**Hand-over after the visit to the colliery group**

The group runs its own belt roadways and its own repair shop. Fitters now walk the belts every shift looking for hot idlers, smoke and gas. They want a flameproof inspection robot that runs along a rail over the belt and does this round for them. We expect to build 100 a year.

- **Rail, already hung:** No. 10 I-beam, 100 high, web 4.5, flange 66 to 70 wide, held by its top flange. Slopes to 18°, side curves down to 3.5 m radius, vertical bends down to 6 m. No power runs along it.
- **Travel:** 0.6 m/s. It must stop and hold on the slope when power fails, at the stop button or at 0.5% methane.
- **Duty:** runs of 2 hours, 6 hours a day. Recharging within 4 hours, with nobody present.
- **Room on straight rail:** 350 mm to each side of the web, 850 mm below the rail, with the cameras in any position.
- **Mass:** 150 kg at most, for the rail's hangers.
- **Sensing:** video, thermal image, sound, smoke, methane, CO and oxygen. The cameras look all round and straight down, 35° up ahead and 25° up to the sides, at 40°/s.
- **Position:** known to 0.5 m, even on a wet rail.
- **Rules:** IEC 60079, group I; IP54; no light alloy exposed to the mine.
- **Repair:** they pay for it. Two fitters with hand tools should change the battery, a drive motor or a worn part of the drive at the rail within an hour.
- **Cost:** works cost near €25,000, and no more than €60,000 for tooling in all.

---

The slope and the explosion rules set most of this machine, so I start there. I plan on 132 kg. On 18° gravity pulls with 132 × 9.81 × sin 18° = 400 N. With about 120 N for rolling tyres and rollers, the drive must give 520 N.

**Gripping a wet rail**

The simplest drive turns the wheels that carry the weight. On the slope they press with 1,232 N in all, so at a friction of 0.3 they grip with 370 N, less than gravity alone. A rack would grip, but the customer would have to fit it along every roadway. I squeeze the web between two driven wheels on upright shafts instead. Their grip then doesn't depend on the weight.

Each wheel sits on an arm that pivots 163 mm ahead of it. A spring pushes on the arm's other end, 253 mm from the pivot. At 990 N of spring force the tyre presses with 990 × 253 / 163 = 1,540 N. Two tyres grip with 924 N at 0.3 and 1,230 N at 0.4. Pulling rearward they ease the clamp, as they touch 93 mm inside the pivots: 924 / (1 + 0.3 × 93 / 163) = 789 N. Both springs sit on one cross rod that slides in its post, so in a curve both arms move sideways together and the clamp force stays the same. The clamp bends the pivots outward with 137 N m, so a 20 mm bridge is welded across the 15 mm spine there.

Each motor gives 200 W, or 0.64 N m at 3,000 rpm. Through 40:1 at 90% and an 80 mm wheel radius that is 290 N, so 580 N from both, at 0.63 m/s. Hung straight down under a 65 mm reducer stage, a 145 mm motor would end 24 mm over the box, too little to draw its 28 mm shaft. A right-angle reducer lays it along the rail, 74 mm over the box, and it comes off forwards once its cable and four screws are undone.

The tyre overhangs the upper 6205 bearing by 46.5 mm, and the two bearings stand 27 mm apart. Clamp force and rated pull together make √(1,540² + 290²) = 1,567 N, so the upper one carries 1,567 × 73.5 / 27 = 4.3 kN. With a rating of 14 kN that gives about 35 million turns, or 7,800 hours at 75 rpm.

The weight hangs on two trolleys 576 mm apart, each with two tapered wheels on the lower flange. They swivel on kingpins with thrust bearings. I design for a 3 m curve: the web moves 288² / 6,000 = 13.8 mm sideways between the trolleys, and the arms swing 5°. Guide rollers in slots suit flanges of 66 to 70. The limit rollers stand right under the load wheels, so they don't bind in a vertical bend. A sprung 100 mm measuring wheel runs free on the web, because a driven wheel may slip. Tag readers correct it.

**A box that holds an explosion**

Battery and electronics need a flameproof box, tested at 1 MPa. A plain wall over the 206 mm wide chamber would need 8 mm plate, and the shell would weigh 28 kg. I use 3 mm S355 with 5 mm frames every 75 mm. Between them the sheet sees 6 × (70² / 12) / 3² = 272 MPa. Shell and frames weigh about 16 kg. The 12 kg saved are worth the welding, because a plain shell would bring the robot to 144 kg, close to its limit of 150. A partition gives the battery its own chamber with breathers.

One cover closes both chambers with 18 M8 screws. The flame path is milled after welding, because welding pulls the flange. Battery and board plate both slide out to the rear; the board plate stops after 220 mm, still on the service loops of its outgoing leads. Outside cables enter through glands into two terminal chambers, and pass the flameproof wall in potted bushings; the antenna has a flameproof coupler of its own. Sensors outside get 12 V through intrinsically safe barriers.

The 25.6 V, 40 Ah battery holds 1,024 Wh. At 460 W that is 2.2 hours, without motor losses and steppers. A 350 W wireless receiver on the left side gives 12 A, without an open contact. Controller, computer, radio and barrier take up to 2 A of that at the dock. With the 10 A of a 300 W receiver, the 36 Ah of a 2-hour run would need 36 / 8 = 4.5 hours. 12 A refill an empty pack in 40 / 10 = 4 hours, and the 36 Ah in 3.6.

**Where the cameras hang**

Under the middle of the box the head would keep the machine short. But the nose reaches 584 mm ahead of that point, and the antenna's lower edge would block the view above 24°. I hang the head under the nose, where it can look 42° up ahead.

Pan and tilt use the same drive: a stepper, a single-start worm and a 50-tooth wheel. It gives 0.55 × 50 × 0.4 = 11 N m at 40°/s, against an estimated need of 8 N m. A spur train would need a brake; this worm's lead angle is 4°, so it locks. A knock would then load the teeth, so the wheel slips on its hub at 18 to 24 N m. An encoder on each output shaft still reads the true angle afterwards. A slip ring makes the pan endless.

The head is flameproof too. Aluminium is ruled out. Milling the yoke from solid stainless would start from a 58 kg block, so yoke, camera pod, cover and face plate are investment castings in 304, machined at their joints. The joints are laid out for flame paths of 13 mm, and no gasket or seal counts in that length.

**Making a hundred a year**

The tooling budget decides the covers. Injection moulds for a nose and two side pods of this size would use it up, so I vacuum-form them in 3 mm ABS and rout the openings. A static-dissipative coat and bond leads earth them. Box, spine, cheeks, carriers and brackets are laser-cut, and bent or welded where needed. Trolley bases, drive arms and worm carriers are milled, because they hold bearings or bushes. Shafts, roller posts, hubs and worms are turned. Polyurethane tyres are moulded on their hubs. The antenna cover is sintered from nylon powder, which needs no tool. Motors, reducers, cameras, sensors, bearings, bushings and the battery are bought, the explosion-protected ones with certificates.

The box is welded, machined, pressure-tested and painted first. Then come its fittings, battery and board plate, the head, the nose, the running gear, the springs and the side pods. The robot rolls onto an open rail end, and stops with buffers close the rail. At 0.6 m/s it carries 24 J, and each buffer takes 45 J. On 18° gravity adds up to 400 × 0.05 = 20 J. 44 of 45 J is too close, so a rail end there needs a stronger buffer. For a drive tyre, the fitter takes off the spring seats, draws the cross rod, swings the arm out and lifts the wheel off its shaft. With the rod out neither brake holds the robot, and on 18° it would run down the rail. Before this job, or before a motor comes off with its brake, a screw clamp must lock a trolley to the lower flange; how it grips there, and its hold on a wet rail against 400 N, have to be worked out and tested.

**Check against the brief**

- Rail, curves and bends: met. The brief asks for 3.5 m and 6 m; at 3 m the arms swing 5°, and at 5 m the rail dips 7.8 mm into 10 mm of room.
- Slope and speed: 0.63 m/s against 0.6 is met on paper. The pull isn't shown: 580 N against 520 N leaves 60 N, and the 120 N for rolling is a guess, to be measured before release. Friction on a wet, dusty web is to be tested.
- Stopping and holding: met on paper. Power failure, the stop button or 0.5% methane drops both spring brakes, which hold 1,300 N; rearward grip at 0.3 is 789 N against 400 N.
- Running time and charging: not shown. 2.2 hours and 3.6 hours leave out losses, ageing and the slow end of a charge; load and pack size have to be worked out for the real route. Whether a receiver of this size stays cool enough at 12 A has to be checked. Three runs with their charges would take under 17 hours a day. To be tested.
- Room: met. The charger reaches 312 of 350 mm to the left, the turning head 311 mm, and the tilting barrels 753 of 850 mm below the rail.
- Mass: met by estimate. The pieces add up to about 132 kg of the 150 allowed, which I use for the drives. The data sheet includes 27 kg of rail and buffers, so it says 132 + 27 = 159 kg. To be weighed.
- Sensing: all the sensors asked for are fitted.
- View: met, with 42° up ahead for 35°, 30° to the sides for 25°, straight down, endless pan and 40°/s. Looking back under the box it gets only 8° up, the price of hanging the head under the body.
- Position: to be tested. With a tag every 30 m, 1 mm of wear on the measuring wheel's diameter gives 0.3 m of error.
- IEC 60079 and IP54: to be tested. In frames of 4 mm I estimate 340 MPa at the inner corners, against a yield of 355. That is too close for a box that must hold an explosion. Frames of 5 mm see about 340 × 4 / 5 = 272 MPa, for 1.2 kg more. One place is tight: the head's cover joints may open to 0.28 mm under test, against the 0.3 I allow there; the castings' tolerances have to be worked into that sum.
- Light alloy: met; it stays inside the enclosures.
- Repair within an hour: missed on a slope for drive motors and tyres, as long as no clamp holds the robot there. The rest is to be tested.
- Cost: not costed; quotes have to show €25,000, and €60,000 at most for tooling, before release. Formed covers, laser-cut steel and one worm drive used twice serve it.

**Open points**

The model that follows doesn't have these yet:

- Trolley clamp: holds up release.
- Charging dock: unattended charging needs its transmitter.

design.py (build123d, millimetres) builds the pieces and their assembly, and ends with product, the parts list, where each made piece names the folder of its shop programs. Its other words: bodies: what moves as one, the first standing still; joins: how the copies of a body hold; joints: a tree, each at 0 in the pose drawn; stops: copies that meet at the end of a range; couples: gears, screws, belts and cables; springs: their two ends; cables: drawn only; order: each copy with the way it comes from, and how far; show: about six seconds of the product at work; stands: false if it is held, hung or bolted down; mounted: what a wall, door or bench holds; yearly: how many are made in a year; spec: the ratings, loads, sizes and flows of such a product; drives: what moves each axis; tools: tool points with their payload. Part 1 of 6:

FILE: design.py
"""Flameproof rail-mounted inspection robot for mine belt roadways.

x runs along the rail toward the nose and is 0 at the nose's seam; the right side is -y.
"""

import functools
import math

from build123d import *


# ---------------------------------------------------------------- threads
PITCH = {3: 0.5, 4: 0.7, 5: 0.8, 6: 1, 8: 1.25, 10: 1.5, 12: 1.75, 16: 2}
CLEAR = {3: 3.4, 4: 4.5, 5: 5.5, 6: 6.6, 8: 9, 10: 11, 12: 13.5, 16: 17.5}
GLAND_PITCH = 1.5
TAPPING_D, TAPPING_PILOT = 4.2, 3.3
INSERT_D, INSERT_L, CLINCH_D = 5, 8, 5.4
LOCK_T, GASKET_T, GASKET_GAP = 2.5, 1, 0.8  # wedge-lock washers; flat gaskets, free and squeezed
DOWEL_TIGHT = 0.01  # ISO 2338 m6 in a reamed hole
RUN_OUT, SHORT_RUN_OUT = 3, 1.5  # pitches of drilled hole under a blind thread; the short one takes a bottoming tap
EDGE_BREAK = 0.3  # on the cut edges of plates that a hand meets

# ---------------------------------------------------------------- rail: GB/T 706 No. 10
RAIL_Z, RAIL_H, RAIL_W, RAIL_WEB, RAIL_FLANGE, RAIL_TAPER = 1000, 100, 68, 4.5, 7.6, 1 / 6
RAIL_L, TRAVEL = 2200, 600  # one length of the line
BUFFER_D, BUFFER_L, STOP_T, STOP_BEND, STOP_FOOT, STOP_SCREW_X, STOP_SCREW_Y = 50, 50, 10, 18, 74, 50, 20

# ---------------------------------------------------------------- trolleys, from the rail's underside
DRIVE_X, WHEELBASE = -288, 576
TROLLEY_X = (DRIVE_X + WHEELBASE / 2, DRIVE_X - WHEELBASE / 2)
BASE_R, BASE_T, BASE_TOP, CHEEK_Y, CHEEK_T, CHEEK_HALF = 86, 16, -45, 68, 8, 72
CHEEK_SCREW_X = (-36, 0, 36)
CHEEK_DOWEL_X, CHEEK_DOWEL, DOWEL_SLIDE = (-18, 18), (6, 16), 0.5  # the second dowel has so much room each way
PAD_X, PAD, PAD_SCREW_Y = 78, (78, 50, 5), 32
BRUSH_X = -77
THRUST_BORE, THRUST_D, THRUST_H, THRUST_SINK, SWIVEL_BUSH_D = 20, 35, 10, 5, 26  # bearing 51104
SWIVEL_CAP_T, SWIVEL_SEAL = 2, (41, 5, 7)  # V-ring: seat, section, fitted width
LOAD_R, LOAD_Y, LOAD_TREAD, LOAD_HUB_D, LOAD_SEAT_Y = 35, 21, 22, 52, 11
LOAD_Z = RAIL_FLANGE + (RAIL_W / 2 - (RAIL_W - RAIL_WEB) / 4 - LOAD_Y) * RAIL_TAPER + LOAD_R
ROLLER_D, ROLLER_W, ROLLER_GAP, POST_L = 32, 12, 0.5, 40
GUIDES = [(x, y * (RAIL_W / 2 + ROLLER_GAP + ROLLER_D / 2)) for y in (-1, 1) for x in (-52, 52)]
GUIDE_SLIDE = 1.5  # each way, for a flange 66 to 70 wide and for wear
LIMIT_ROLLER = (0, -ROLLER_GAP - ROLLER_D / 2)  # under the load wheel, so that the trolley can lean to a bend of the rail
BRACKET_HOLES = [(-60, -34), (-60, -14)]
BLOCK_HOLES = [(20, -32), (62, -32)]
BRACKET_T, BRACKET_W = 4, 28
READER_X, READER_Z, READER_L, READER_W, READER_H, READER_SCREWS, READER_EAR = -60, 65, 100, 54, 35, 80, 12
SWITCH_X, SWITCH_Z, SWITCH_L, SWITCH_W, SWITCH_H, LEVER_Z = -46, 21, 34, 46, 80, 84
SWITCH_HOLES = [(SWITCH_X - 12, 30), (SWITCH_X + 12, 62)]

# ---------------------------------------------------------------- measuring wheel, on the front trolley
METER_D, METER_W, METER_HUB_D, METER_Z = 100, 22, 88, 35
METER = (102, -(RAIL_WEB + METER_D) / 2)
METER_PIVOT, METER_ARM_Z, METER_ARM_T = (42, -98), 20, 12
METER_SPRING, METER_SPRING_L, METER_TAIL_Y = (18, 26), 16, -88
METER_SPRING_D, METER_WIRE, METER_SPRING_FREE = 9.6, 1.1, 22
METER_SEAT_Z = METER_Z + 5

# ---------------------------------------------------------------- travel drive, from the wheel's axis at the arm's underside
DRIVE_D, DRIVE_W, DRIVE_HUB_D, DRIVE_WEB = 160, 56, 145, 9
DRIVE_Y = (RAIL_WEB + DRIVE_D) / 2
ARM_Z, ARM_H, ARM_HALF, ARM_INNER, ARM_OUTER, SIDE_PLATE_T = 964, 49, 57, 44, 66, 6
ARM_FLOOR, ARM_WALL, ARM_BOSS_D, ARM_BORE, HUB_WINDOW_D = 8, 10, 62, 38, 34
PIVOT_X, PIVOT_Y, PIVOT_D, PIVOT_BUSH_D, PIVOT_FLANGE = 163, 13, 25, 30, 2
PIVOT_PLAY, PIVOT_COLLAR_D, PIVOT_EYE, ARM_NECK_Y, BRIDGE_T, BRIDGE_W = 0.04, 36, 20, (5, 26), 20, 12
DRIVE_CROWN = 0.2  # the tread's middle stands this much over its edges
SIDE_SCREWS = [(x, z) for x in (-34, 34) for z in (12, 37)]
DRIVE_HUB_Z = RAIL_Z + (RAIL_H - DRIVE_W) / 2 - ARM_Z
HUB_SEAL = (36, 4, DRIVE_HUB_Z - ARM_H)  # V-ring: seat, section, fitted width
SHAFT_D, SHAFT_SPIGOT_D, SEAT_Z, SPACER_L = 25, 20, 5, 12
END_WASHER_T = 5  # it spans the hub's bore, and clamps hub and bearings with the end screw's whole preload
WHEEL_KEY, REDUCER_KEY = (8, 7, 18, 4, 56.5), (6, 6, 20, 3.5, -14)  # DIN 6885: width, height, length, depth, z
REDUCER_W, REDUCER_L, REDUCER_PILOT, REDUCER_CIRCLE, REDUCER_RATIO = 90, 65, 70, 100, 40
MOTOR_D, MOTOR_L, MOTOR_FLANGE = 80, 145, 10
REDUCER_STEP, REDUCER_NOTCH = 34, 22
BEVEL_W, MOTOR_X, MOTOR_Z = 70, 51, -115  # the reducer's angle head, and the motor's seat on it
ROD_X, ROD_Z, ROD_L, ROD_THREAD, LUG_Y = -90, 15, 410, 57, (5, 19)
SPRING_D, SPRING_WIRE, SPRING_L, SPRING_FREE, SEAT_D, SEAT_T, SEAT_PILOT = 42, 6, 75, 96, 54, 5, (28, 62)
SEAT_FLATS, SEAT_THREAD = 50, 24
SPINE_TOP, SPINE_T, SPINE_W, SPINE_WAIST = 937, 15, 44, 34
RAIL_SAG = 10  # room under the rail: where it bends into a slope at a radius of 5 m, it dips 7.8 over the rod post
ROD_POST = (40, 25, RAIL_Z - RAIL_SAG - SPINE_TOP)

# ---------------------------------------------------------------- flameproof box
BOX_REAR, BOX_FRONT, BOX_HALF, BOX_BOTTOM, BOX_TOP, BOX_WALL, BOX_BEND = -521, -132, 180, 510, 730, 3, 10
BOX_Z, BOX_H = (BOX_BOTTOM + BOX_TOP) / 2, BOX_TOP - BOX_BOTTOM
FLAME_STOCK = 1  # milled off flange and cover after welding
FRONT_T, FLANGE_T, COVER_T, FLANGE_HALF, FLANGE_H = 5, 10 - FLAME_STOCK, 8 - FLAME_STOCK, 206, 270
BOX_L = BOX_FRONT - FRONT_T - BOX_REAR
PARTITION_Y, PARTITION_ENTRY = -32, (-497, 66)
MULLION_SCREWS, SCREW_CUP = [(-PARTITION_Y - BOX_WALL / 2, z) for z in (-41, 41)], (16, 12, 7)  # between the two chambers, seen from behind; diameter, length, depth
COVER_SCREWS = [(-195 + 78 * i, z) for z in (-123, 123) for i in range(6)] + [(y, z) for y in (-195, 195) for z in (-41, 41)] + MULLION_SCREWS
BAYS = [(BOX_WALL - BOX_HALF, PARTITION_Y), (PARTITION_Y + BOX_WALL, BOX_HALF - BOX_WALL)]  # the battery's chamber and the equipment's, from y to y
GATES = [(-151, -45, 83, 10), (-7, 155, 85, 24)]  # what the ribs leave open of each: from y, to y, half its height, corner radius
BATTERY_Y, DECK_Y = ((gate[0] + gate[1]) / 2 for gate in GATES)
INNER_H = BOX_H / 2 - BOX_WALL
FRONT_BEVEL, FRONT_RIB, FRONT_RIB_Y = 2, (204, 22, 8), (BATTERY_Y, DECK_Y)
STOP_BUTTON, KEY_SWITCH, BREATHERS = (44, 62), (136, 62), [(-136, 62), (-70, 62)]
COVER_ENTRIES = [STOP_BUTTON, KEY_SWITCH, *BREATHERS]
SPEAKER, SPEAKER_AT = (80, 60, 30), (22, -26)  # on the cover, in the open air
COVER_PINS, COVER_PIN, COVER_HANDLES = [(-156, 123), (156, 123)], (6, 40), [(-140, -30), (140, -30)]
ENTRY_D, ENTRY_RISE, ENTRY_SPIGOT, ENTRY_L = 30, 8, 26, 14  # bosses for M20 x 1.5 entries
DOORS, DOOR_H, DOOR_R = [(-173, -50), (-12, 173)], 206, 8  # the flange's two openings
CORD_D, GROOVE, GROOVE_LAND = 3, (4, 2.3), 1.5  # the O-ring round each
STIFFENER, STIFFENER_Y = (256, 34, 6), (-94, 94)  # length, height, thickness
LUG, LUG_SCREW_Y = (30, 22, 10), 194
HANGER_X, HANGER_D, HANGER_BORE = (-170, -470), 22, (12.5, 140)
RIB_X, RIB_T = [HANGER_X[0] + (HANGER_X[1] - HANGER_X[0]) * k / 4 for k in range(5)], 5
SILL_H, RIB_H, RIB_FACE = GATES[0][2], GATES[1][2], RIB_X[-1] - RIB_T / 2
EYE_SHIM = 1.6
BAR_W, BAR_T, BAR_HALF, EYE_Y, BEACON_Y, TAB_SCREW_Y = 26, 12, 174, 32, 116, (144, 164)
BAR_TOP = BOX_TOP + BAR_T
REAR_SONAR_Y, REAR_SONAR_X, REAR_SONAR_Z, SONAR_BRACKET_W, SONAR_SCREW_Y = 82, -24, 44, 34, 9  # from the rear cross bar
CHAMBER_Y, CHAMBER_Z, CHAMBER_W, CHAMBER_H, CHAMBER_L, CHAMBER_WALL, LID_T = -38, 680, 136, 80, 38, 6, 3  # for the intrinsically safe wiring
LID_SCREWS = [(y * (CHAMBER_W / 2 - 5), z * (CHAMBER_H / 2 - 5)) for y in (-1, 0, 1) for z in (-1, 1)]
GLAND_Y, GLAND_D, GLAND_X = (-44, -14, 14, 44), (20, 16, 16, 20), 20
POWER_Y, POWER_Z, POWER_W, POWER_H, POWER_L, POWER_WALL, POWER_RIM_T = 114, 656, 120, 140, 86, 3, 5  # the power terminals' chamber
POWER_SCREWS = [(y * (POWER_W / 2 - 9), z * (POWER_H / 2 - 9)) for y in (-1, 1) for z in (-1, 0, 1)]
POWER_GLAND_Y, POWER_GLAND_X, GLAND_PAD = (-40, -13, 13, 40), 62, (108, 28, 8)
STRIP, STRIP_Y, STRIP_POST, EARTH_STUD = (96, 26, 30), 37, (10, 8), (0, 55)
BUSHINGS = {"safe": (4, CHAMBER_Z), "right motor": (POWER_Y, POWER_Z - 44), "head and charger": (POWER_Y, POWER_Z - 6), "left motor": (POWER_Y, POWER_Z + 32)}
COUPLER = (14, 602)
FRONT_ENTRIES = [(y, z - BOX_Z) for y, z in (*BUSHINGS.values(), COUPLER)]
STAYS, STAY_D = [(42, 705), (-130, 572), (130, 572)], 14
JUNCTION, JUNCTION_AT, JUNCTION_T = (80, 56, 36), (-418, -50), 6

# ---------------------------------------------------------------- battery and electronics
BATTERY, BATTERY_X, BATTERY_SCREWS = (312, 90, 160), -320, [(x, 16) for x in (-115, 0, 115)]
TRAY_Z, TRAY_T, TRAY_H, TRAY_TAB, TRAY_SCREWS = BOX_Z - SILL_H, 2, 28, (60, 18), [(-20, -12), (20, -12)]
# The board plate stands upright, between lugs on the ribs. Places on it are (x, z from the box's middle), places on the ribs (y from the plate, z).
DECK_T, DECK_BEND, DECK_PLAY, DECK_FRONT, DECK_FLANGE, GUIDE_LUG = 5, 7.5, 0.3, -164, 30, 5
DECK_SCREWS, TRAY_HANDLE, DECK_GROMMET = [(18, -78), (18, 78)], (96, 30, 8), (-438, -28)
STOP_SCREW, STOP_PLATE_T, STOP_PLATE_SCREWS = (-250, -76), 3, [(-22, -97), (-10, -97)]
UNITS = {  # length, width, height; the plate's side, with power on the left and signals on the right; places
    "Servo driver": ((96, 60, 32), 1, [(-230, 34), (-230, -34)]),
    "Vision computer": ((110, 90, 42), -1, [(-246, 30)]),
    "Contactor": ((44, 40, 44), 1, [(-330, 0)]),
    "Fuse holder": ((36, 22, 24), 1, [(-400, 2)]),
    "Radio": ((90, 46, 26), -1, [(-226, -44)]),
    "Barrier": ((90, 24, 44), -1, [(-360, -44)]),
    "Brake relay": ((44, 28, 36), 1, [(-330, -50)]),
    "Brake chopper": ((70, 40, 30), 1, [(-342, 46)]),
    "Charge relay": ((32, 26, 30), 1, [(-425, 52)]),
    "Blocking diode": ((30, 20, 16), 1, [(-396, -56)]),
}
EAR, EAR_T = 6, 3.5
BOARD_T, STANDOFF_L = 1.6, 12
MAIN_BOARD, MAIN_BOARD_AT = (130, 90), (-385, 32)
HEAD_BOARD, HEAD_BOARD_AT, BOARD_POST = (64, 84), (5, 83), (7, 16)
BOARD_MARGIN, PLUG_H = 4.5, 7
MAIN_PLUGS = {"supply": (-45, 38), "coil": (-25, 38), "drives": (15, 38), "head": (40, 38), "stop": (-45, -38), "radio": (-25, -38), "barrier": (0, -38), "computer": (40, -38),
              "brakes": (-5, 38), "charge": (54, 24)}
HEAD_PLUGS = {"slip ring": (0, -36), "pan": (-22, -27), "tilt": (22, -27), "video": (0, 27), "zoom": (-10, 36), "thermal": (10, 36)}

# ---------------------------------------------------------------- formed covers
SKIN, SKIN_R, OVERRUN = 3, 3, 12
NOSE_Z = 720  # the nose's corners are (x, y, z above this height)
SEAM_TOP, SEAM_UPPER, SEAM_LOWER, SEAM_BOTTOM = (0, 146, 163), (0, 214, 59), (0, 214, -135), (0, 178, -163)
FLANK, CHEEK_UPPER, CHEEK_LOWER, CHIN, LIP = (153, 170, 0), (158, 167, 41), (147, 174, -122), (122, 139, -156), (185, 45, -122)
BROW, TEMPLE, CROWN = (184, 81, 63), (100, 124, 59), (191, 0, 122)
NOSE_FRONT, SHIELD_X = 184, 191
SHIELD = [(0, 134, 0.14), (38, 131, 0.16), (74, 118, 0.22), (80, 55, 0.1), (75, -5, 0.1), (34, -42, 0.1), (0, -42, 0)]  # y, z, lean of the next wall
LAMP_X, LAMP_Y, LAMP_Z, LAMP_BOSS_D, LAMP_ROOT_R = 98, 143, 106, 56, 2
SONAR_X, SONAR_Y, SONAR_Z, SONAR_BOSS_D, SONAR_ROOT_R = 180, 136, -79, 36, 2
WINDOW_Z, WINDOW_D, BEZEL_D, BEZEL_T, BEZEL_CIRCLE, FRONT_GLASS = 68, 66, 100, 9, 87, (74, 4)
ANTENNA_X, ANTENNA_Z, ANTENNA, ANTENNA_POST_Y, ANTENNA_PLATE_T = 233, -89, (166, 106, 24), 28, 2
ANTENNA_SCREWS = [(y, z) for y in (-71, 71) for z in (-41, 41)]
SMOKE = (98, 70)
NECK_SLOT = 68
NOSE_BLOCKS = [(y, z) for y in (-196, 196) for z in (-105, 30)]
SEAM_GAP, COLLAR_L, COLLAR_T, BAND_T = 3, 42, 2, 1.5
BULKHEAD_X = -SEAM_GAP - COLLAR_T
NOSE_JUNCTION_Z = 70

DISC_X, DISC_Z, DISC_D, DISC_T, DISC_FIELD, DISC_CIRCLE = -197, 705, 148, 19, 108, 124
DISC_PAD_T = 1
PIP_R, PIP_H, PIP_PITCH = 10, 5, (78, 44)
POD_Y, POD_DEPTH, POD_DRAFT, POD_EDGE, POD_GROOVE, RIM_GAP = 210, 45, 4, 7, 8, 0.2
POD_UPPER = [(-190, 894), (-318, 894), (-342, 868), (-342, 803), (-355, 790), (-505, 790), (-525, 771), (-594, 771), (-610, 755), (-610, 702),
             (-596, 688), (-379, 688), (-337, 649), (-54, 649), (-42, 661), (-42, 777), (-55, 790), (-151, 790), (-164, 803), (-164, 868)]
POD_LOWER = [(-52, 647), (-488, 647), (-528, 625), (-596, 625), (-611, 608), (-608, 572), (-586, 552), (-52, 552), (-30, 574), (-30, 628)]
POD_CORE = [(-51, 720), (-566, 720), (-566, 686), (-490, 630), (-51, 630)]
SKIRT_TOP, SKIRT_BOTTOM, SKIRT_REACH = (-520, -50, 556), (-484, -76, 524), 18  # from x, to x, z; how far it stands out at the bottom
TAB_RECESS = [(-208, 872), (-300, 872), (-318, 853), (-318, 745), (-193, 745), (-193, 856)]
NOTCH_X, NOTCH_Z, NOTCH_W, RECESS_DEPTH = (-335, -243, -151), (540, 571), (62, 36), 3
VENT_X, VENT_Z, VENT_W, VENT_LEAN = (-512, -461, -410), (663, 681), 26, 16
PLINTH, PLINTH_DEPTH = (-585, -305, 566, 768), 80
CHARGER, CHARGER_AT, CHARGER_SCREWS = (230, 194, 22), (-458, 667), [(x, z) for x in (-70, 70) for z in (-35, 35)]
CHARGER_SCALLOP, CHARGER_LID = 34, (2, 7)
POD_POSTS, PLINTH_POSTS, POD_POST_D = [(-85, 728), (-85, 595), (-270, 595)], [(-500, 728), (-500, 595)], 16
CARRIER_T, CARRIER_X, CARRIER_Z, CARRIER_TAIL, LUG_Z = 1.5, (-512, -70), 575, (-604, 612, 700), 567
POD_UNITS = {"Gas sensor": ((100, 50, 28), (-440, 670))}
CHARGER_GROMMET, CLIP_X, CLIP_REACH = (-110, CHARGER_AT[1]), (-220, -400), 11  # on the left carrier
CARRIER_BOND, NOSE_BOND, BOND_T, BOND_TAG_L = (-115, DISC_Z), (0, -56), 0.8, 16  # the earthing studs of the covers

# ---------------------------------------------------------------- head, from the pan axis at the height of the tilt axis
PAN_X, HEAD_Z, PAN_POSE, TILT_X, TILT_RANGE = 70, 430, -4, 115, (-90, 60)
BRACKET_Z, BRACKET_HALF, BRACKET_WALL, BRACKET_H, BRACKET_FRONT = 570, 46, 4, (56, 36), 112
NECK_D, NECK_Z, NECK_CIRCLE, NECK_POST_D, HOLLOW_D = 100, (59, 86), 56, 16, 13
NECK_HOLE, WIRING_Z, COLLAR_HOLE = 30, 44, (24, 18)
SOCKET_BORE, SOCKET_FLANGE, SOCKET_CIRCLE = 20, (32, 4), 34
CAPSULE_L, CAPSULE_FLANGE, CAPSULE_CIRCLE, ROTOR_ARM_Z, ROTOR_PIN, ROTOR_PIN_ANGLE = 24, (24, 2), 18.5, 4.5, (5, 55), 48  # the slip ring
# IEC 60079-1, group I: every joint of the head is metal in metal over 12.5 or more, with a gap of 0.3 at most
FLAME_PATH, SPIGOT_PLAY, SHAFT_PLAY, SPIGOT_T, SEAT_STOCK = 13, 0.1, 0.3, 2.5, 0.5
SPIGOT_L = FLAME_PATH + GASKET_GAP
YOKE_R, YOKE_REAR, YOKE_BRIDGE, YOKE_HALF, FORK_HALF, YOKE_BOTTOM, CAST_WALL = 57, -46, 58, 145, 88, -55, 3
YOKE_EDGE, CAP_GROOVE = 3.5, (3, 1.5)
YOKE_ROOM_X, YOKE_CHAMBER_D, YOKE_COVER_T, CAP_WALL = 112, 84, 5, (71, 131.5)
# Four frames, each a roof rib and two columns, carry the yoke's walls at the test pressure of 1 MPa; the cover's ribs close them through dowel sleeves
YOKE_FRAMES, YOKE_RIB, YOKE_HAUNCH, YOKE_END_WALL, COVER_RIB = (-80, -32, 32, 80), (6, 18), 14, 7, (6, 12)
YOKE_SCREWS = [*[(x, y) for y in YOKE_FRAMES for x in (YOKE_REAR + 6, YOKE_BRIDGE - 6)],  # M6
               *[(x, side * y) for side in (-1, 1) for x, y in ((YOKE_REAR + 7, YOKE_HALF - 7), (CAP_WALL[0] + 7, YOKE_HALF - 6))]]
FORK_SCREWS = [(x, side * y) for side in (-1, 1) for x, y in ((118, 116), (84, 93))]  # M5
SLEEVE_D, SLEEVE_L, SLEEVE_PLAY = 8, 10, 0.05
SLEEVE_SINK = SLEEVE_L - YOKE_COVER_T - GASKET_GAP  # the screws are tightened on the sleeves, which so set the gasket's squeeze
TEST_PORTS, PORT_L = [(20, -40), (20, 40)], 10  # hold the casting on the mill, then take the pressure test
CAP_D, CAP_FIELD, CAP_RING, CAP_T = 106, 80, 5, 6
CAP_BORE, CAP_BORE_L, CAP_SPIGOT, CAP_CIRCLE, CAP_SINK, TRIM_T = 86, 18, 16, 96, 3.4, 1
PAN_BOSS_D, PAN_FACE, PAN_SEAL = 60, -5, (32, 45, 7)
TILT_FACE, TILT_PAD, TILT_SEAL, FORK_BOSS_D, SPOT_FACE = 99.5, 22, (28, 35, 4), 40, (82, 0.6)
MODULE, TEETH, WORM_D, WORM_L, BACKLASH = 1, 50, 14, 18, 0.12
LEAD, GEAR_CENTRES, FLANK_SLOPE = math.pi * MODULE, (MODULE * TEETH + WORM_D) / 2, math.tan(math.radians(20))
# On the pan shaft and the drive trunnion, outward from the bearing: spacer, clutch hub with its wheel, encoder ring, nut
GEAR_PLANE, WHEEL_W, WHEEL_HUB_D, WHEEL_HUB_L, CLUTCH_FLANGE_D = 14, 8, 47, 12, 44
GEAR_SPACER_L, CLUTCH_L, ANGLE_RING, SHAFT_NUT = GEAR_PLANE - WHEEL_HUB_L / 2 - 0.1, 16, (54, 6), (38, 7)
ANGLE_RING_Z = GEAR_SPACER_L + CLUTCH_L
SHAFT_NUT_Z = ANGLE_RING_Z + ANGLE_RING[1]
SHAFT_END, SHAFT_PITCH, CLUTCH_KEY = SHAFT_NUT_Z + SHAFT_NUT[1] + 2, 1.5, (5, 5, 14, 3, GEAR_SPACER_L + CLUTCH_L / 2)
SLIP_D, SLIP_BORE = 36, 38  # tolerance ring BN 38 x 8
TRUNNION_BUSH_L = 62
HEAD_DOWEL_SEAT = 3.05  # reamed H7 in camera pod and stop disc, which slip over the dowels that are pressed in the trunnions
PAN_GEAR_TURN, TILT_GEAR_TURN = -79, 3  # the tilt stepper clears the cast roof and end wall by 3.5
CARRIER_FOOT, FOOT_R, FOOT_SCREWS, FOOT_DOWELS, PULL_DOWEL, HEAD_DOWEL = 7, 35, (180, 227), (168, 241), (5, 14), (3, 14)
PULL_DOWEL_SEAT = 5.03  # reamed H7 in the worm carriers; their dowels are pressed in the yoke
WORM_BEARINGS, WORM_NUT, WORM_PITCH, WORM_HOUSING, HOUSING_Z, SET_SCREW_X = (-45, -27), (18, 4), 0.75, 14, 12.5, -33
MOTOR_FACE, MOTOR_PLATE_T = -54, 6
READ_ANGLE, READ_GAP, READ_HEAD, READ_SLIDE, READ_HEAD_SCREWS = 201, 0.3, (13, 16), 0.5, [(FOOT_R, -4), (FOOT_R, 4)]  # x runs outward from the wheel's axis
NEMA_W, NEMA_HOLES, NEMA_PILOT, NEMA_SHAFT, NEMA_L, DRIVER_L = 42, 31, 22, 5, 60, 14  # NEMA 17
TRUNNION_CIRCLE, STOP_PIN_R, STOP_PIN_D, STOP_PIN_L, WAVE_T, STOP_DISC_L, STOP_DISC_PILOT = 19, 30, 8, 16, 2, 8, 3
CAMERA_R, CAMERA_HALF, WING_HALF, WING_H, WING_GAP, CAMERA_FRONT, FACE_T = 54, 86, 148, 17, 78, 151, 6
FORK_BOSS_Y = TILT_FACE - 7 - TILT_SEAL[2] - FLAME_PATH
POD_CHEEK_Y = FORK_BOSS_Y - 1
TRUNNION_Y, POD_PAD_T = POD_CHEEK_Y - FLAME_PATH, 11
LENS_Y, BARREL_D, BARREL_L, BARREL_BORE = 52, 96, 20, 68
LENS_D, LENS_T, LENS_LIP, BARREL_CIRCLE = 76, 8, 5, 84
LENS_Z = FACE_T + BARREL_L - LENS_LIP - LENS_T
FACE_SCREWS = [(y, z) for y in (-108, 108) for z in (-27, 27)] + [(0, -48), (0, 48)]
FACE_SLEEVE_D, FACE_SLEEVE_BORE = 7, 5.2  # the face plate holds the pod's walls in through a dowel sleeve on each screw
FACE_SLEEVE_SINK = SLEEVE_L - FACE_T - GASKET_GAP
FACE_SLEEVE_DRILL, FACE_SLEEVE_REAMED = FACE_SLEEVE_D - 0.2, FACE_SLEEVE_SINK - 0.5
FILL_LAMP_Y, FILL_LAMP_THREAD, GUARD_T = 122, 10, 2
FACE_X, YOKE_FLOOR_Z = CAMERA_FRONT + GASKET_GAP, YOKE_BOTTOM - GASKET_GAP - YOKE_COVER_T

BEARINGS = {"6205": (25, 52, 15, 33.6), "6203": (17, 40, 12, 24.4), "6000": (10, 26, 8, 15.1), "6805": (25, 37, 7, 28.8), "7900": (10, 22, 6, 13.6)}
SEAT_TIGHT, WHEEL_TIGHT = 0.01, 0.02  # ISO 286 M7 and, under a turning load, N7, for outer rings
JOURNAL_TIGHT, DRIVE_TIGHT = 0.004, 0.012  # ISO 286 k5 and, under the clamp force, m5, for inner rings
BEARING_PACK = 2 * BEARINGS["6205"][2] + SPACER_L


# ================================================================ sketches and features
MID, LOW, HIGH = Align.CENTER, Align.MIN, Align.MAX
CUT = Mode.SUBTRACT
X, Y, Z = Vector(1, 0, 0), Vector(0, 1, 0), Vector(0, 0, 1)
SIDES = (-1, 1)


def polar(r, angle):
    return r * math.cos(math.radians(angle)), r * math.sin(math.radians(angle))


def circle_of(d, count, start=0):
    return [polar(d / 2, start + 360 * k / count) for k in range(count)]


def corners(length, width, margin=0):
    return [(x * (length / 2 - margin), y * (width / 2 - margin)) for x in SIDES for y in SIDES]


def level(z):
    return Plane.XY.offset(z)


def underside(z):
    """A face that looks down; its y is the piece's -y."""
    return Plane((0, 0, z), x_dir=X, z_dir=-Z)


def flank(y, side):
    """A face at that distance on the given side, looking outward; its x is the piece's x."""
    return Plane((0, side * y, 0), x_dir=X, z_dir=side * Y)


def on_flank(points, side):
    """(x, z) points as they lie on flank()."""
    return [(x, -side * z) for x, z in points]


def outline(points, plane=Plane.XY, r=0):
    """A polygon; a third number on a point, or r, rounds that corner."""
    with BuildSketch(plane) as sketch:
        with BuildLine():
            Polyline(*[p[:2] for p in points], close=True)
        make_face()
        radii = [p[2] if len(p) > 2 else r for p in points]
        for radius in sorted(set(radii) - {0}):
            places = [Vector(p[:2]) for p, size in zip(points, radii) if size == radius]
            fillet([corner for corner in sketch.vertices() if any((Vector(corner) - at).length < 0.001 for at in places)], radius)
    return sketch.sketch


def rounded(x0, x1, y0, y1, r, plane=Plane.XY):
    return outline([(x0, y0), (x1, y0), (x1, y1), (x0, y1)], plane, r)


def shifted(points, by, closed=True):
    """The polyline moved to its left, with mitred corners."""
    moved, n = [], len(points)
    for k, p in enumerate(points):
        legs = [(points[i], points[(i + 1) % n]) for i in (k - 1, k) if closed or 0 <= i < n - 1]
        normals = [Vector(a[1] - b[1], b[0] - a[0]).normalized() for a, b in legs]
        mitre = (normals[0] + normals[-1]) * (by / (1 + normals[0].dot(normals[-1])))
        moved.append((p[0] + mitre.X, p[1] + mitre.Y))
    return moved


def folded(points, t, r, plane):
    """The section of bent sheet: one face runs through the points, the metal lies to their left."""
    turns = [(b[0] - a[0]) * (c[1] - b[1]) > (b[1] - a[1]) * (c[0] - b[0]) for a, b, c in zip(points, points[1:], points[2:])]
    near = [(*p, radius) for p, radius in zip(points, [0, *(r + t if left else r for left in turns), 0])]
    far = [(*p, radius) for p, radius in zip(shifted(points, t, False), [0, *(r if left else r + t for left in turns), 0])]
    return outline(near + far[::-1], plane)


def half_section(points, edge=0.5):
    """A turned piece's section from (diameter, z) points, counter-clockwise; outside corners get a lead-in chamfer."""
    ring, section = [Vector(p[0] / 2, p[1]) for p in points], []
    for k, p in enumerate(ring):
        before, after = p - ring[k - 1], ring[(k + 1) % len(ring)] - p
        size = points[k][2] if len(points[k]) > 2 else edge
        square = abs(before.normalized().dot(after.normalized())) < 0.2 and before.cross(after).Z > 0
        if size and square and p.X > 0 and min(before.length, after.length) > 2.1 * size:
            section += [p - before.normalized() * size, p + after.normalized() * size]
        else:
            section.append(p)
    return outline([(p.X, p.Y) for p in section], Plane.XZ)


def stepped(*steps, bore=0, edge=0.5):
    """The section of a shaft or sleeve from (diameter, from z, to z) steps."""
    outside = [point for d, z0, z1 in steps for point in ((d, z0), (d, z1))]
    return half_section([(bore, steps[0][1]), *outside, (bore, steps[-1][2])], edge)


def block(xs, ys, zs, mode=Mode.ADD):
    with Locations((min(xs), min(ys), min(zs))):
        Box(abs(xs[1] - xs[0]), abs(ys[1] - ys[0]), abs(zs[1] - zs[0]), align=(LOW, LOW, LOW), mode=mode)


def studs(plane, points, d, height):
    with Locations(plane), Locations(*points):
        Cylinder(d / 2, height, align=(MID, MID, LOW))


def holes(plane, points, d, depth, lead_in=0):
    with Locations(plane), Locations(*points):
        Cylinder(d / 2, depth, align=(MID, MID, HIGH), mode=CUT)
        if lead_in:
            Cone(d / 2, d / 2 + lead_in, lead_in, align=(MID, MID, HIGH), mode=CUT)


def blind_taps(plane, points, d, depth, run_out=RUN_OUT):
    """Threads of that depth in holes drilled so many pitches deeper."""
    holes(plane, points, d, depth)
    holes(plane, points, d - PITCH[d], depth + run_out * PITCH[d])


def break_edges(sheet, t):
    """Breaks the cut edges of a sheet of that thickness. Blanks that are too large for the tumbler are brushed so."""
    across = lambda edge: edge.geom_type == GeomType.LINE and abs(edge.length - t) < 0.001
    cuts = [face for face in sheet.faces() if sum(map(across, face.edges())) > 1]
    chamfer([edge for face in cuts for edge in face.edges() if not across(edge)], EDGE_BREAK)


def keyway(key, radius):
    """The sketch of a parallel key, on the floor of its slot in a shaft along z."""
    width, _, length, depth, z = key
    with BuildSketch(Plane((radius - depth, 0, z), x_dir=Z, z_dir=X)) as slot:
        SlotOverall(length, width)
    return slot.sketch


ORIGIN = [(0, 0)]


# ================================================================ flameproof box
def box_section(inset, r, plane=Plane.XY):
    """The box's cross-section about its middle: round below, square above."""
    y, z = BOX_HALF - inset, BOX_H / 2 - inset
    return outline([(-y, -z, r), (y, -z, r), (y, z, 3), (-y, z, 3)], plane)


def make_box_tub():
    top = BOX_H / 2 - BOX_WALL
    with BuildPart() as tub:
        extrude(folded([(-BOX_HALF, top), (-BOX_HALF, -BOX_H / 2), (BOX_HALF, -BOX_H / 2), (BOX_HALF, top)], BOX_WALL, BOX_BEND, Plane.YZ), BOX_L, dir=X)
        break_edges(tub, BOX_WALL)
    return tub.part


def make_box_top():
    with BuildPart() as top:
        block((0, BOX_L), (-BOX_HALF + 2, BOX_HALF - 2), (0, BOX_WALL))
    return top.part


def make_box_front():
    """Bevelled all round, for a weld of full penetration with a fillet behind it. The partition and two ribs carry its span,
    so that the sheet beside the seam sees 250 MPa at the test pressure of 1 MPa."""
    with BuildPart() as front:
        extrude(box_section(0, BOX_BEND + BOX_WALL), FRONT_T, dir=Z)
        chamfer(front.edges().group_by(Axis.Z)[0], FRONT_BEVEL)
        chamfer(front.edges().group_by(Axis.Z)[-1], EDGE_BREAK)
        holes(level(FRONT_T), FRONT_ENTRIES, ENTRY_SPIGOT + 0.2, FRONT_T)
    return front.part


def make_partition():
    """Gives the battery a flameproof chamber of its own, and ties the box's top to its floor. Its y is the box's z."""
    with BuildPart() as wall:
        block((BOX_REAR, BOX_REAR + BOX_L), (-INNER_H, INNER_H), (-BOX_WALL, 0))
        holes(level(0), [PARTITION_ENTRY], ENTRY_SPIGOT + 0.2, BOX_WALL)
        for _, z in MULLION_SCREWS:
            block((BOX_REAR, BOX_REAR + SCREW_CUP[1]), (z - SCREW_CUP[0] / 2 - 0.3, z + SCREW_CUP[0] / 2 + 0.3), (-BOX_WALL, 0), CUT)
    return wall.part


def make_screw_cup():
    """Welded behind the flange, it closes a screw's hole between the two chambers, and leaves room for that hole's drill and tap."""
    with BuildPart() as cup:
        revolve(stepped((SCREW_CUP[0], -SCREW_CUP[1], 0)))
        holes(level(0), ORIGIN, 10, SCREW_CUP[2])
    return cup.part


def make_entry_boss():
    """Welded in the box's front, partition or cover, it gives an M20 x 1.5 entry nine threads."""
    with BuildPart() as boss:
        revolve(stepped((ENTRY_SPIGOT, ENTRY_RISE - ENTRY_L, 0), (ENTRY_D, 0, ENTRY_RISE)))
        holes(level(ENTRY_RISE), ORIGIN, 20, ENTRY_L)
    return boss.part


def rib_frame(k):
    """A closed frame about the middle of its opening; its corners clear the tub's bend and the welds. At 1 MPa its inner corners see 272 MPa."""
    (right, left), (start, end, height, r) = BAYS[k], GATES[k]
    middle = (start + end) / 2
    return rounded(right - middle, left - middle, -INNER_H, INNER_H, BOX_BEND + 2) - rounded(start - middle, end - middle, -height, height, r)


def make_battery_rib():
    """The battery's tray slides on its foot."""
    with BuildPart() as rib:
        extrude(rib_frame(0), RIB_T, dir=Z)
        extrude(rounded(-TRAY_TAB[0] / 2 - 3, TRAY_TAB[0] / 2 + 3, -SILL_H - TRAY_T, 0, TRAY_T), RIB_T, dir=Z, mode=CUT)  # clears the bend of the tray's tab
        holes(level(RIB_T), [(y, z - SILL_H) for y, z in TRAY_SCREWS], 5, RIB_T)
    return rib.part


def make_box_rib():
    """The board plate slides between two lugs on its foot and two on its head."""
    slot, (screw, _) = DECK_T / 2 + DECK_PLAY, DECK_SCREWS[0]
    lugs = [[(-slot - 10, 0), (-slot, 0), (-slot, GUIDE_LUG, 1), (-slot - 5, GUIDE_LUG, 1)],
            [(slot, 0), (screw + 16, 0), (screw + 6, 14, 3), (screw - 7, 14, 3), (screw - 7, GUIDE_LUG, 1), (slot, GUIDE_LUG, 1)]]
    with BuildPart() as rib:
        extrude(rib_frame(1), RIB_T, dir=Z)
        for side in SIDES:
            for lug in lugs:
                extrude(outline([(y, side * (RIB_H - z), *r) for y, z, *r in lug]), RIB_T, dir=Z)
        holes(level(RIB_T), DECK_SCREWS, 5, RIB_T)
        holes(level(RIB_T), STOP_PLATE_SCREWS, 4, RIB_T)
    return rib.part


def stiffener(length, height, thickness):
    half = length / 2
    with BuildPart() as bar:
        extrude(outline([(-half, 0), (half, 0), (half, 10, 3), (half - 36, height, 10), (36 - half, height, 10), (-half, 10, 3)]), thickness, dir=Z)
    return bar.part


def make_stiffener():
    """One over each chamber carries the cover between its rows of screws, at 240 MPa under the test pressure of 1 MPa."""
    return stiffener(*STIFFENER)


def make_front_rib():
    """One in the middle of each chamber, inside the front plate."""
    return stiffener(*FRONT_RIB)


def make_carrier_lug():
    """On the box's side, for a pod carrier's lower tab; y runs outward from the wall."""
    length, reach, thickness = LUG
    with BuildPart() as lug:
        extrude(outline([(-length / 2, 0), (length / 2, 0), (length / 2, reach, 5), (-length / 2, reach, 5)]), thickness, dir=Z)
        holes(level(thickness), [(0, LUG_SCREW_Y - BOX_HALF)], 6, thickness)
    return lug.part


def doorway(door, outset, z=0):
    """In the flange's axes, whose x is the box's -y."""
    return rounded(-door[1] - outset, outset - door[0], -DOOR_H / 2 - outset, DOOR_H / 2 + outset, DOOR_R + outset, level(z))


def make_box_flange():
    """Its face, milled after welding, is the flame path, 25 wide or more outside the O-rings' grooves and between them."""
    with BuildPart() as flange:
        extrude(rounded(-FLANGE_HALF, FLANGE_HALF, -FLANGE_H / 2, FLANGE_H / 2, 6), FLANGE_T, dir=Z)
        for door in DOORS:
            extrude(doorway(door, 0), FLANGE_T, dir=Z, mode=CUT)
        break_edges(flange, FLANGE_T)
        for door in DOORS:
            extrude(doorway(door, GROOVE_LAND + GROOVE[0], FLANGE_T) - doorway(door, GROOVE_LAND, FLANGE_T), GROOVE[1], dir=-Z, mode=CUT)
        holes(level(FLANGE_T), COVER_SCREWS, 8, FLANGE_T)
        holes(level(FLANGE_T), COVER_PINS, COVER_PIN[0], FLANGE_T)
    return flange.part


def make_box_cover():
    """Hangs on two pins while its screws are out."""
    with BuildPart() as cover:
        extrude(rounded(-FLANGE_HALF, FLANGE_HALF, -FLANGE_H / 2, FLANGE_H / 2, 6), COVER_T, dir=Z)
        holes(level(COVER_T), [(-y, z) for y, z in COVER_SCREWS], CLEAR[8], COVER_T)
        holes(level(COVER_T), COVER_PINS, CLEAR[COVER_PIN[0]], COVER_T)
        holes(level(COVER_T), COVER_ENTRIES, ENTRY_SPIGOT + 0.2, COVER_T)
    return cover.part


def make_cross_bar():
    with BuildPart() as bar:
        block((-BAR_W / 2, BAR_W / 2), (-BAR_HALF, BAR_HALF), (0, BAR_T))
        holes(level(BAR_T), ORIGIN, 16.2, BAR_T)
        holes(level(BAR_T), [(0, side * EYE_Y) for side in SIDES], 8, BAR_T)
        holes(level(BAR_T), [(0, -BEACON_Y)], 12, BAR_T)
        holes(level(BAR_T), [(0, side * y) for side in SIDES for y in (*TAB_SCREW_Y, REAR_SONAR_Y - SONAR_SCREW_Y, REAR_SONAR_Y + SONAR_SCREW_Y)], 6, BAR_T)
        break_edges(bar, BAR_T)
    return bar.part


SONAR_SCREWS = [(0, side * SONAR_SCREW_Y) for side in SIDES]


def make_sonar_bracket():
    """Stands on the rear cross bar; its sonar looks back over the flange."""
    with BuildPart() as bracket:
        extrude(folded([(REAR_SONAR_X, REAR_SONAR_Z + 16), (REAR_SONAR_X, 0), (10, 0)], SKIN, SKIN, Plane.XZ), SONAR_BRACKET_W / 2, both=True)
        holes(level(SKIN), SONAR_SCREWS, CLEAR[6], SKIN)
        holes(Plane.YZ.offset(REAR_SONAR_X + SKIN), [(0, REAR_SONAR_Z)], 18.5, SKIN)
    return bracket.part


def make_hanger_post():
    length = SPINE_TOP - SPINE_T - BAR_TOP
    with BuildPart() as post:
        revolve(stepped((16, 2 - BAR_T, 0), (HANGER_D, 0, length)))
        holes(underside(2 - BAR_T), ORIGIN, *HANGER_BORE)
        blind_taps(level(length), ORIGIN, 12, 24)
    return post.part


def chamber_room(outset):
    """The inside of a terminal chamber, round the lid's six screws."""
    y, z = CHAMBER_W / 2 - CHAMBER_WALL + outset, CHAMBER_H / 2 - CHAMBER_WALL + outset
    half = [(-y, -z + 9), (-y + 9, -z), (-9, -z), (-4, -z + 5), (4, -z + 5), (9, -z), (y - 9, -z), (y, -z + 9)]
    return outline(half + [(-a, -b) for a, b in half], r=6.5)


def make_terminal_chamber():
    y, z = CHAMBER_W / 2, CHAMBER_H / 2
    with BuildPart() as chamber:
        extrude(rounded(-y, y, -z, z, 5), CHAMBER_L, dir=Z)
        extrude(chamber_room(0), CHAMBER_L, dir=Z, mode=CUT)
        blind_taps(level(CHAMBER_L), LID_SCREWS, 5, 10)
        for at, d in zip(GLAND_Y, GLAND_D):
            holes(flank(z, 1), on_flank([(at, GLAND_X)], 1), d, CHAMBER_WALL + 4)  # pitch 1.5
    return chamber.part


def gasket(outside, window, screws, d):
    """A flat ring with holes for screws of that size."""
    with BuildPart() as ring:
        extrude(outside - window, GASKET_T, dir=Z)
        holes(level(GASKET_T), screws, CLEAR[d], GASKET_T)
    return ring.part


def make_lid_gasket():
    """The terminal chambers are sealed, not flameproof: one is of increased safety, the other intrinsically safe."""
    y, z = CHAMBER_W / 2, CHAMBER_H / 2
    return gasket(rounded(-y - 1, y + 1, -z - 1, z + 1, 6), chamber_room(-1), LID_SCREWS, 5)


def make_terminal_lid():
    with BuildPart() as lid:
        extrude(rounded(-CHAMBER_W / 2 - 2, CHAMBER_W / 2 + 2, -CHAMBER_H / 2 - 2, CHAMBER_H / 2 + 2, 7), LID_T, dir=Z)
        holes(level(LID_T), LID_SCREWS, CLEAR[5], LID_T)
    return lid.part


def power_outline(outset):
    y, z = POWER_W / 2 + outset, POWER_H / 2 + outset
    return rounded(-y, y, -z, z, 2 * POWER_WALL + outset)


def make_power_chamber():
    """A length of hollow section. Two strips of 20 terminals lie beside the bushings; over them 50 stay free, to strip, fan and turn the cables."""
    with BuildPart() as chamber:
        extrude(power_outline(0) - power_outline(-POWER_WALL), POWER_L, dir=Z)
        for at, d in zip(POWER_GLAND_Y, GLAND_D):
            holes(flank(POWER_H / 2, 1), on_flank([(at, POWER_GLAND_X)], 1), d + 1, POWER_WALL)
    return chamber.part


def make_gland_pad():
    length, width, thickness = GLAND_PAD
    with BuildPart() as pad:
        extrude(rounded(-length / 2, length / 2, -width / 2, width / 2, 8), thickness, dir=Z)
        for at, d in zip(POWER_GLAND_Y, GLAND_D):
            holes(level(thickness), [(at, 0)], d, thickness)  # pitch 1.5
    return pad.part


def power_mouth():
    """The opening of the power chamber, round the lid's six screws."""
    y, z = POWER_W / 2 - 6, POWER_H / 2 - 6
    half = [(16 - y, -z), (y - 16, -z), (y, 16 - z), (y, -14), (y - 9, -5), (y - 9, 5), (y, 14), (y, z - 16)]
    return outline(half + [(-a, -b) for a, b in half], r=5)


def make_power_rim():
    with BuildPart() as rim:
        extrude(power_outline(2) - power_mouth(), POWER_RIM_T, dir=Z)
        holes(level(POWER_RIM_T), POWER_SCREWS, 5, POWER_RIM_T)
    return rim.part


def make_power_gasket():
    return gasket(power_outline(2), power_mouth(), POWER_SCREWS, 5)


def make_power_lid():
    with BuildPart() as lid:
        extrude(power_outline(2), LID_T, dir=Z)
        holes(level(LID_T), POWER_SCREWS, CLEAR[5], LID_T)
    return lid.part


def make_strip_post():
    """Welded on the box's front under a terminal strip's end, so that no screw pierces the flameproof wall."""
    with BuildPart() as post:
        revolve(stepped((STRIP_POST[0], 0, STRIP_POST[1])))
        holes(level(STRIP_POST[1]), ORIGIN, 4, STRIP_POST[1])
    return post.part

def make_head_bracket():
    """A channel, welded to the box's front; the pan axis is its origin."""
    rear, front = BOX_FRONT - PAN_X, BRACKET_FRONT - PAN_X
    with BuildPart() as bracket:
        section = [(-BRACKET_HALF, BRACKET_H[0]), (-BRACKET_HALF, 0), (BRACKET_HALF, 0), (BRACKET_HALF, BRACKET_H[0])]
        extrude(folded(section, BRACKET_WALL, BRACKET_WALL, Plane.YZ.offset(rear)), front - rear, dir=X)
        taper = [(rear + 60, BRACKET_H[0]), (front, BRACKET_H[1]), (front, BRACKET_H[0])]
        extrude(outline(taper, Plane.XZ), BRACKET_HALF, both=True, mode=CUT)
        holes(level(BRACKET_WALL), circle_of(NECK_CIRCLE, 4, 45), CLEAR[8], BRACKET_WALL)
        holes(level(BRACKET_WALL), ORIGIN, NECK_HOLE, BRACKET_WALL)
        extrude(rounded(rear + 25, -55, -26, 26, 12), BRACKET_WALL, dir=Z, mode=CUT)
    return bracket.part


def make_nose_stay():
    length = BULKHEAD_X - BOX_FRONT
    with BuildPart() as stay:
        revolve(stepped((STAY_D, 0, length)))
        blind_taps(level(length), ORIGIN, 8, 16)
    return stay.part


def ears(length):
    return [(side * (length / 2 + EAR), 0) for side in SIDES]


def board_holes(size, centre=(0, 0)):
    return [(centre[0] + x, centre[1] + y) for x, y in corners(*size, BOARD_MARGIN)]


def make_junction_plate():
    """Welded on the box's top, so that no screw pierces the flameproof wall."""
    with BuildPart() as plate:
        extrude(rounded(-JUNCTION[0] / 2 - 14, JUNCTION[0] / 2 + 14, -13, 13, 4), JUNCTION_T, dir=Z)
        holes(level(JUNCTION_T), ears(JUNCTION[0]), 4, JUNCTION_T)
    return plate.part


def make_battery_tray():
    """A sled, screwed to the pack's outer side and by its tab to the rear rib. Its origin lies under the pack's middle."""
    length, half, rear = BATTERY[0] / 2 - 14, BATTERY[1] / 2 + TRAY_T, RIB_FACE - BATTERY_X
    with BuildPart() as tray:
        extrude(folded([(-half, TRAY_H), (-half, 0), (half, 0), (half, TRAY_H)], TRAY_T, TRAY_T, Plane.YZ), length, both=True)
        extrude(folded([(rear, -TRAY_TAB[1]), (rear, 0), (0, 0)], TRAY_T, TRAY_T, Plane.XZ), TRAY_TAB[0] / 2, both=True)
        holes(Plane.YZ.offset(rear), TRAY_SCREWS, CLEAR[5], TRAY_T)
        holes(flank(half, -1), [(x, z + TRAY_T) for x, z in BATTERY_SCREWS], CLEAR[5], TRAY_T)
    return tray.part


def make_tray_stop():
    """On the rear rib, beside the board plate. Only the long deck screw runs in its lane, and meets it after 220, while the plate still lies in two ribs."""
    (left, foot), (right, _) = STOP_PLATE_SCREWS
    with BuildPart() as stop:
        extrude(rounded(left - 6, right + 6, foot - 6, STOP_SCREW[1] + 4, 2), STOP_PLATE_T, dir=Z)
        holes(level(STOP_PLATE_T), STOP_PLATE_SCREWS, CLEAR[4], STOP_PLATE_T)
    return stop.part


def make_board_plate():
    """Carries units on both faces; its flange takes the handle and is screwed to the rear rib. Its origin lies in its middle plane, at the box's x = 0."""
    face, rear = flank(DECK_T / 2, -1), Plane.YZ.offset(RIB_FACE)
    with BuildPart() as plate:
        extrude(folded([(DECK_FRONT, DECK_T / 2), (RIB_FACE, DECK_T / 2), (RIB_FACE, DECK_FLANGE)], DECK_T, DECK_BEND, level(-RIB_H)), 2 * (RIB_H - DECK_PLAY), dir=Z)
        for side in SIDES:  # the bend clears the rib's lugs
            block((RIB_FACE - DECK_T, RIB_FACE + DECK_BEND + 1), (-DECK_T, DECK_T / 2 + DECK_BEND + 1), (side * (RIB_H - GUIDE_LUG - 2), side * RIB_H), CUT)
        holes(rear, [(DECK_SCREWS[0][0], side * TRAY_HANDLE[0] / 2) for side in SIDES], CLEAR[4], DECK_T)
        holes(rear, DECK_SCREWS, CLEAR[5], DECK_T)
        for size, _, places in UNITS.values():
            holes(face, [(x + dx, z) for x, z in places for dx, _ in ears(size[0])], 4, DECK_T)
        holes(face, [STOP_SCREW], 4, DECK_T)
        holes(face, board_holes(MAIN_BOARD, MAIN_BOARD_AT), 4.2, DECK_T)
        holes(face, [DECK_GROMMET], NECK_HOLE, DECK_T)
    return plate.part


def circuit_board(size):
    with BuildPart() as board:
        extrude(rounded(-size[0] / 2, size[0] / 2, -size[1] / 2, size[1] / 2, 2), BOARD_T, dir=Z)
        holes(level(BOARD_T), board_holes(size), 3.2, BOARD_T)
    return board.part


def make_controller_board():
    return circuit_board(MAIN_BOARD)


def make_head_board():
    return circuit_board(HEAD_BOARD)


# ================================================================ nose
def facets(*points, inside=(40, 0, 0)):
    """The plane through three corners and its mirror image, both facing away from a point inside."""
    a, b, c = map(Vector, points)
    n = (b - a).cross(c - a).normalized()
    n = -n if n.dot(Vector(inside) - a) > 0 else n
    return [Plane(a, z_dir=n), Plane((a.X, -a.Y, a.Z), z_dir=(n.X, -n.Y, n.Z))][: 1 + (abs(n.Y) > 1e-6)]


def mirrored(point):
    return point[0], -point[1], point[2]


def faceted(planes, inset):
    """A convex body with rounded edges, inset from the planes that bound it."""
    with BuildPart() as body:
        Box(1400, 1400, 1400)
        for plane in planes:
            split(bisect_by=plane.offset(-SKIN - SKIN_R), keep=Keep.BOTTOM)
        offset(amount=SKIN + SKIN_R - inset, kind=Kind.ARC)
    return body.part


def boss(end, d, length, draft, inset):
    with BuildPart() as body:
        with Locations(Plane(end, z_dir=X).offset(-length)):
            Cone(d / 2 + length * math.tan(math.radians(draft)) - inset, d / 2 - inset, length - inset, align=(MID, MID, LOW))
        fillet(body.edges().filter_by(GeomType.CIRCLE).sort_by(SortBy.RADIUS)[0], SKIN + 1 - inset)
    return body.part


NOSE_FLOOR = facets(SEAM_BOTTOM, mirrored(SEAM_BOTTOM), CHIN)[0]
SMOKE_SEAT = Plane((*SMOKE, SEAM_BOTTOM[2] + (CHIN[2] - SEAM_BOTTOM[2]) * SMOKE[0] / CHIN[0]), x_dir=Y, z_dir=NOSE_FLOOR.z_dir)


@functools.cache
def nose_form(inset):
    """The nose as a solid, running on past its seam: inset 0 is its outside, inset SKIN the forming tool."""
    back = Plane((-OVERRUN - 10, 0, 0), z_dir=-X)
    jaw = [back, Plane((NOSE_FRONT, 0, 0), z_dir=X), NOSE_FLOOR, Plane((0, 0, BROW[2] + 14), z_dir=(0.06, 0, 1)),
           *facets(SEAM_UPPER, SEAM_LOWER, FLANK), *facets(CHEEK_UPPER, CHEEK_LOWER, BROW), *facets(SEAM_UPPER, CHEEK_UPPER, BROW),
           *facets(SEAM_LOWER, SEAM_BOTTOM, CHEEK_LOWER), *facets(CHEEK_LOWER, CHIN, LIP)]
    shoulders = [back, Plane((0, 0, 20), z_dir=-Z), *facets(SEAM_TOP, mirrored(SEAM_TOP), CROWN), *facets(SEAM_TOP, SEAM_UPPER, TEMPLE, inside=(20, 0, 60)),
                 *[plane.offset(-SKIN) for plane in facets(SEAM_UPPER, SEAM_LOWER, FLANK)], Plane((NOSE_FRONT - 20, 0, 0), z_dir=X)]
    shield = [Plane((60, 0, 0), z_dir=-X), Plane((SHIELD_X, 0, 0), z_dir=X)]
    for (y0, z0, lean), (y1, z1, _) in zip(SHIELD, SHIELD[1:]):
        root = Vector(SHIELD_X - 100, y0, z0) + Vector(0, z0 - z1, y1 - y0).normalized() * 100 * lean
        shield += facets((SHIELD_X, y0, z0), (SHIELD_X, y1, z1), root, inside=(150, 0, 50))
    with BuildPart() as form:
        for planes in (jaw, shoulders, shield):
            add(faceted(planes, inset))
        for side in SIDES:
            add(boss((LAMP_X, side * LAMP_Y, LAMP_Z), LAMP_BOSS_D, LAMP_X, 2, inset))
            add(boss((SONAR_X, side * SONAR_Y, SONAR_Z), SONAR_BOSS_D, 40, 4, inset))
        fillet(form.edges().filter_by(GeomType.ELLIPSE).sort_by(SortBy.LENGTH)[-2:], LAMP_ROOT_R + inset)
        fillet([edge for edge in form.edges().filter_by(GeomType.ELLIPSE) if math.dist((abs(edge.arc_center.Y), edge.arc_center.Z), (SONAR_Y, SONAR_Z)) < 5], SONAR_ROOT_R + inset)
    return form.part


def nose_holes():
    """Each drilled opening of the nose: the face that it starts on, its places and its diameter."""
    return [(Plane.YZ.offset(SHIELD_X), [(y, WINDOW_Z + z) for y, z in circle_of(BEZEL_CIRCLE, 4, 45)], CLEAR[3]),
            (Plane.YZ.offset(NOSE_FRONT), [(side * ANTENNA_POST_Y, ANTENNA_Z) for side in SIDES], CLEAR[6]),
            (Plane.YZ.offset(NOSE_FRONT), [(0, ANTENNA_Z)], 10),
            (Plane.YZ.offset(NOSE_FRONT), [NOSE_BOND], CLEAR[4]),
            (Plane.YZ.offset(LAMP_X), [(side * LAMP_Y, LAMP_Z) for side in SIDES], 16.5),
            (Plane.YZ.offset(SONAR_X), [(side * SONAR_Y, SONAR_Z) for side in SIDES], 18.5),
            (SMOKE_SEAT, ORIGIN, 16.5)]


def neck_slot(z):
    return rounded(-20, PAN_X + NECK_SLOT / 2, -NECK_SLOT / 2, NECK_SLOT / 2, 12, level(z))


def make_nose():
    with BuildPart() as nose:
        add(nose_form(0))
        add(nose_form(SKIN), mode=CUT)
        split(bisect_by=Plane.YZ)
        holes(Plane.YZ.offset(SHIELD_X), [(0, WINDOW_Z)], WINDOW_D, SKIN)
        for plane, places, d in nose_holes():
            holes(plane, places, d, SKIN)
        extrude(neck_slot(SEAM_BOTTOM[2] - 5), 25, dir=Z, mode=CUT)
    return nose.part


def make_nose_block():
    """Glued to the nose's flank; z runs rearward along its insert, x outward."""
    slope = (SEAM_UPPER[1] - FLANK[1]) / FLANK[0]
    wall = SEAM_UPPER[1] - SKIN * math.hypot(1, slope) + SEAM_GAP * slope - abs(NOSE_BLOCKS[0][0])
    with BuildPart() as piece:
        extrude(outline([(-8, 0), (-8, -26), (wall - 26 * slope, -26), (wall, 0)], Plane.XZ), 14, both=True)
        holes(level(0), ORIGIN, INSERT_D, INSERT_L + 4)
    return piece.part


SEAM = [p[1:] for p in (SEAM_BOTTOM, SEAM_LOWER, SEAM_UPPER, SEAM_TOP)]


def make_bulkhead():
    rim = shifted(SEAM + [(-y, z) for y, z in SEAM[::-1]], BAND_T)
    with BuildPart() as bulkhead:
        extrude(outline(rim, r=5), COLLAR_T, dir=Z)
        for side, inner in zip(SIDES, ([(18, 140), (18, -80), (70, -80), (70, -132)], [(56, 140), (56, -132)])):
            window = [*inner, (178, -132), (178, 66), (130, 140)]
            extrude(outline([(side * y, z) for y, z in window], r=10), COLLAR_T, dir=Z, mode=CUT)
        extrude(rounded(-BRACKET_HALF - 3, BRACKET_HALF + 3, BRACKET_Z - NOSE_Z - 2, BRACKET_Z - NOSE_Z + BRACKET_H[0] + 2, 3), COLLAR_T, dir=Z, mode=CUT)
        holes(level(COLLAR_T), [(y, z - NOSE_Z) for y, z in STAYS], CLEAR[8], COLLAR_T)
        holes(level(COLLAR_T), [*NOSE_BLOCKS, NOSE_BOND], CLEAR[4], COLLAR_T)
        holes(level(COLLAR_T), [(0, NOSE_JUNCTION_Z + z) for z, _ in ears(JUNCTION[0])], CLINCH_D, COLLAR_T)
        break_edges(bulkhead, COLLAR_T)
    return bulkhead.part
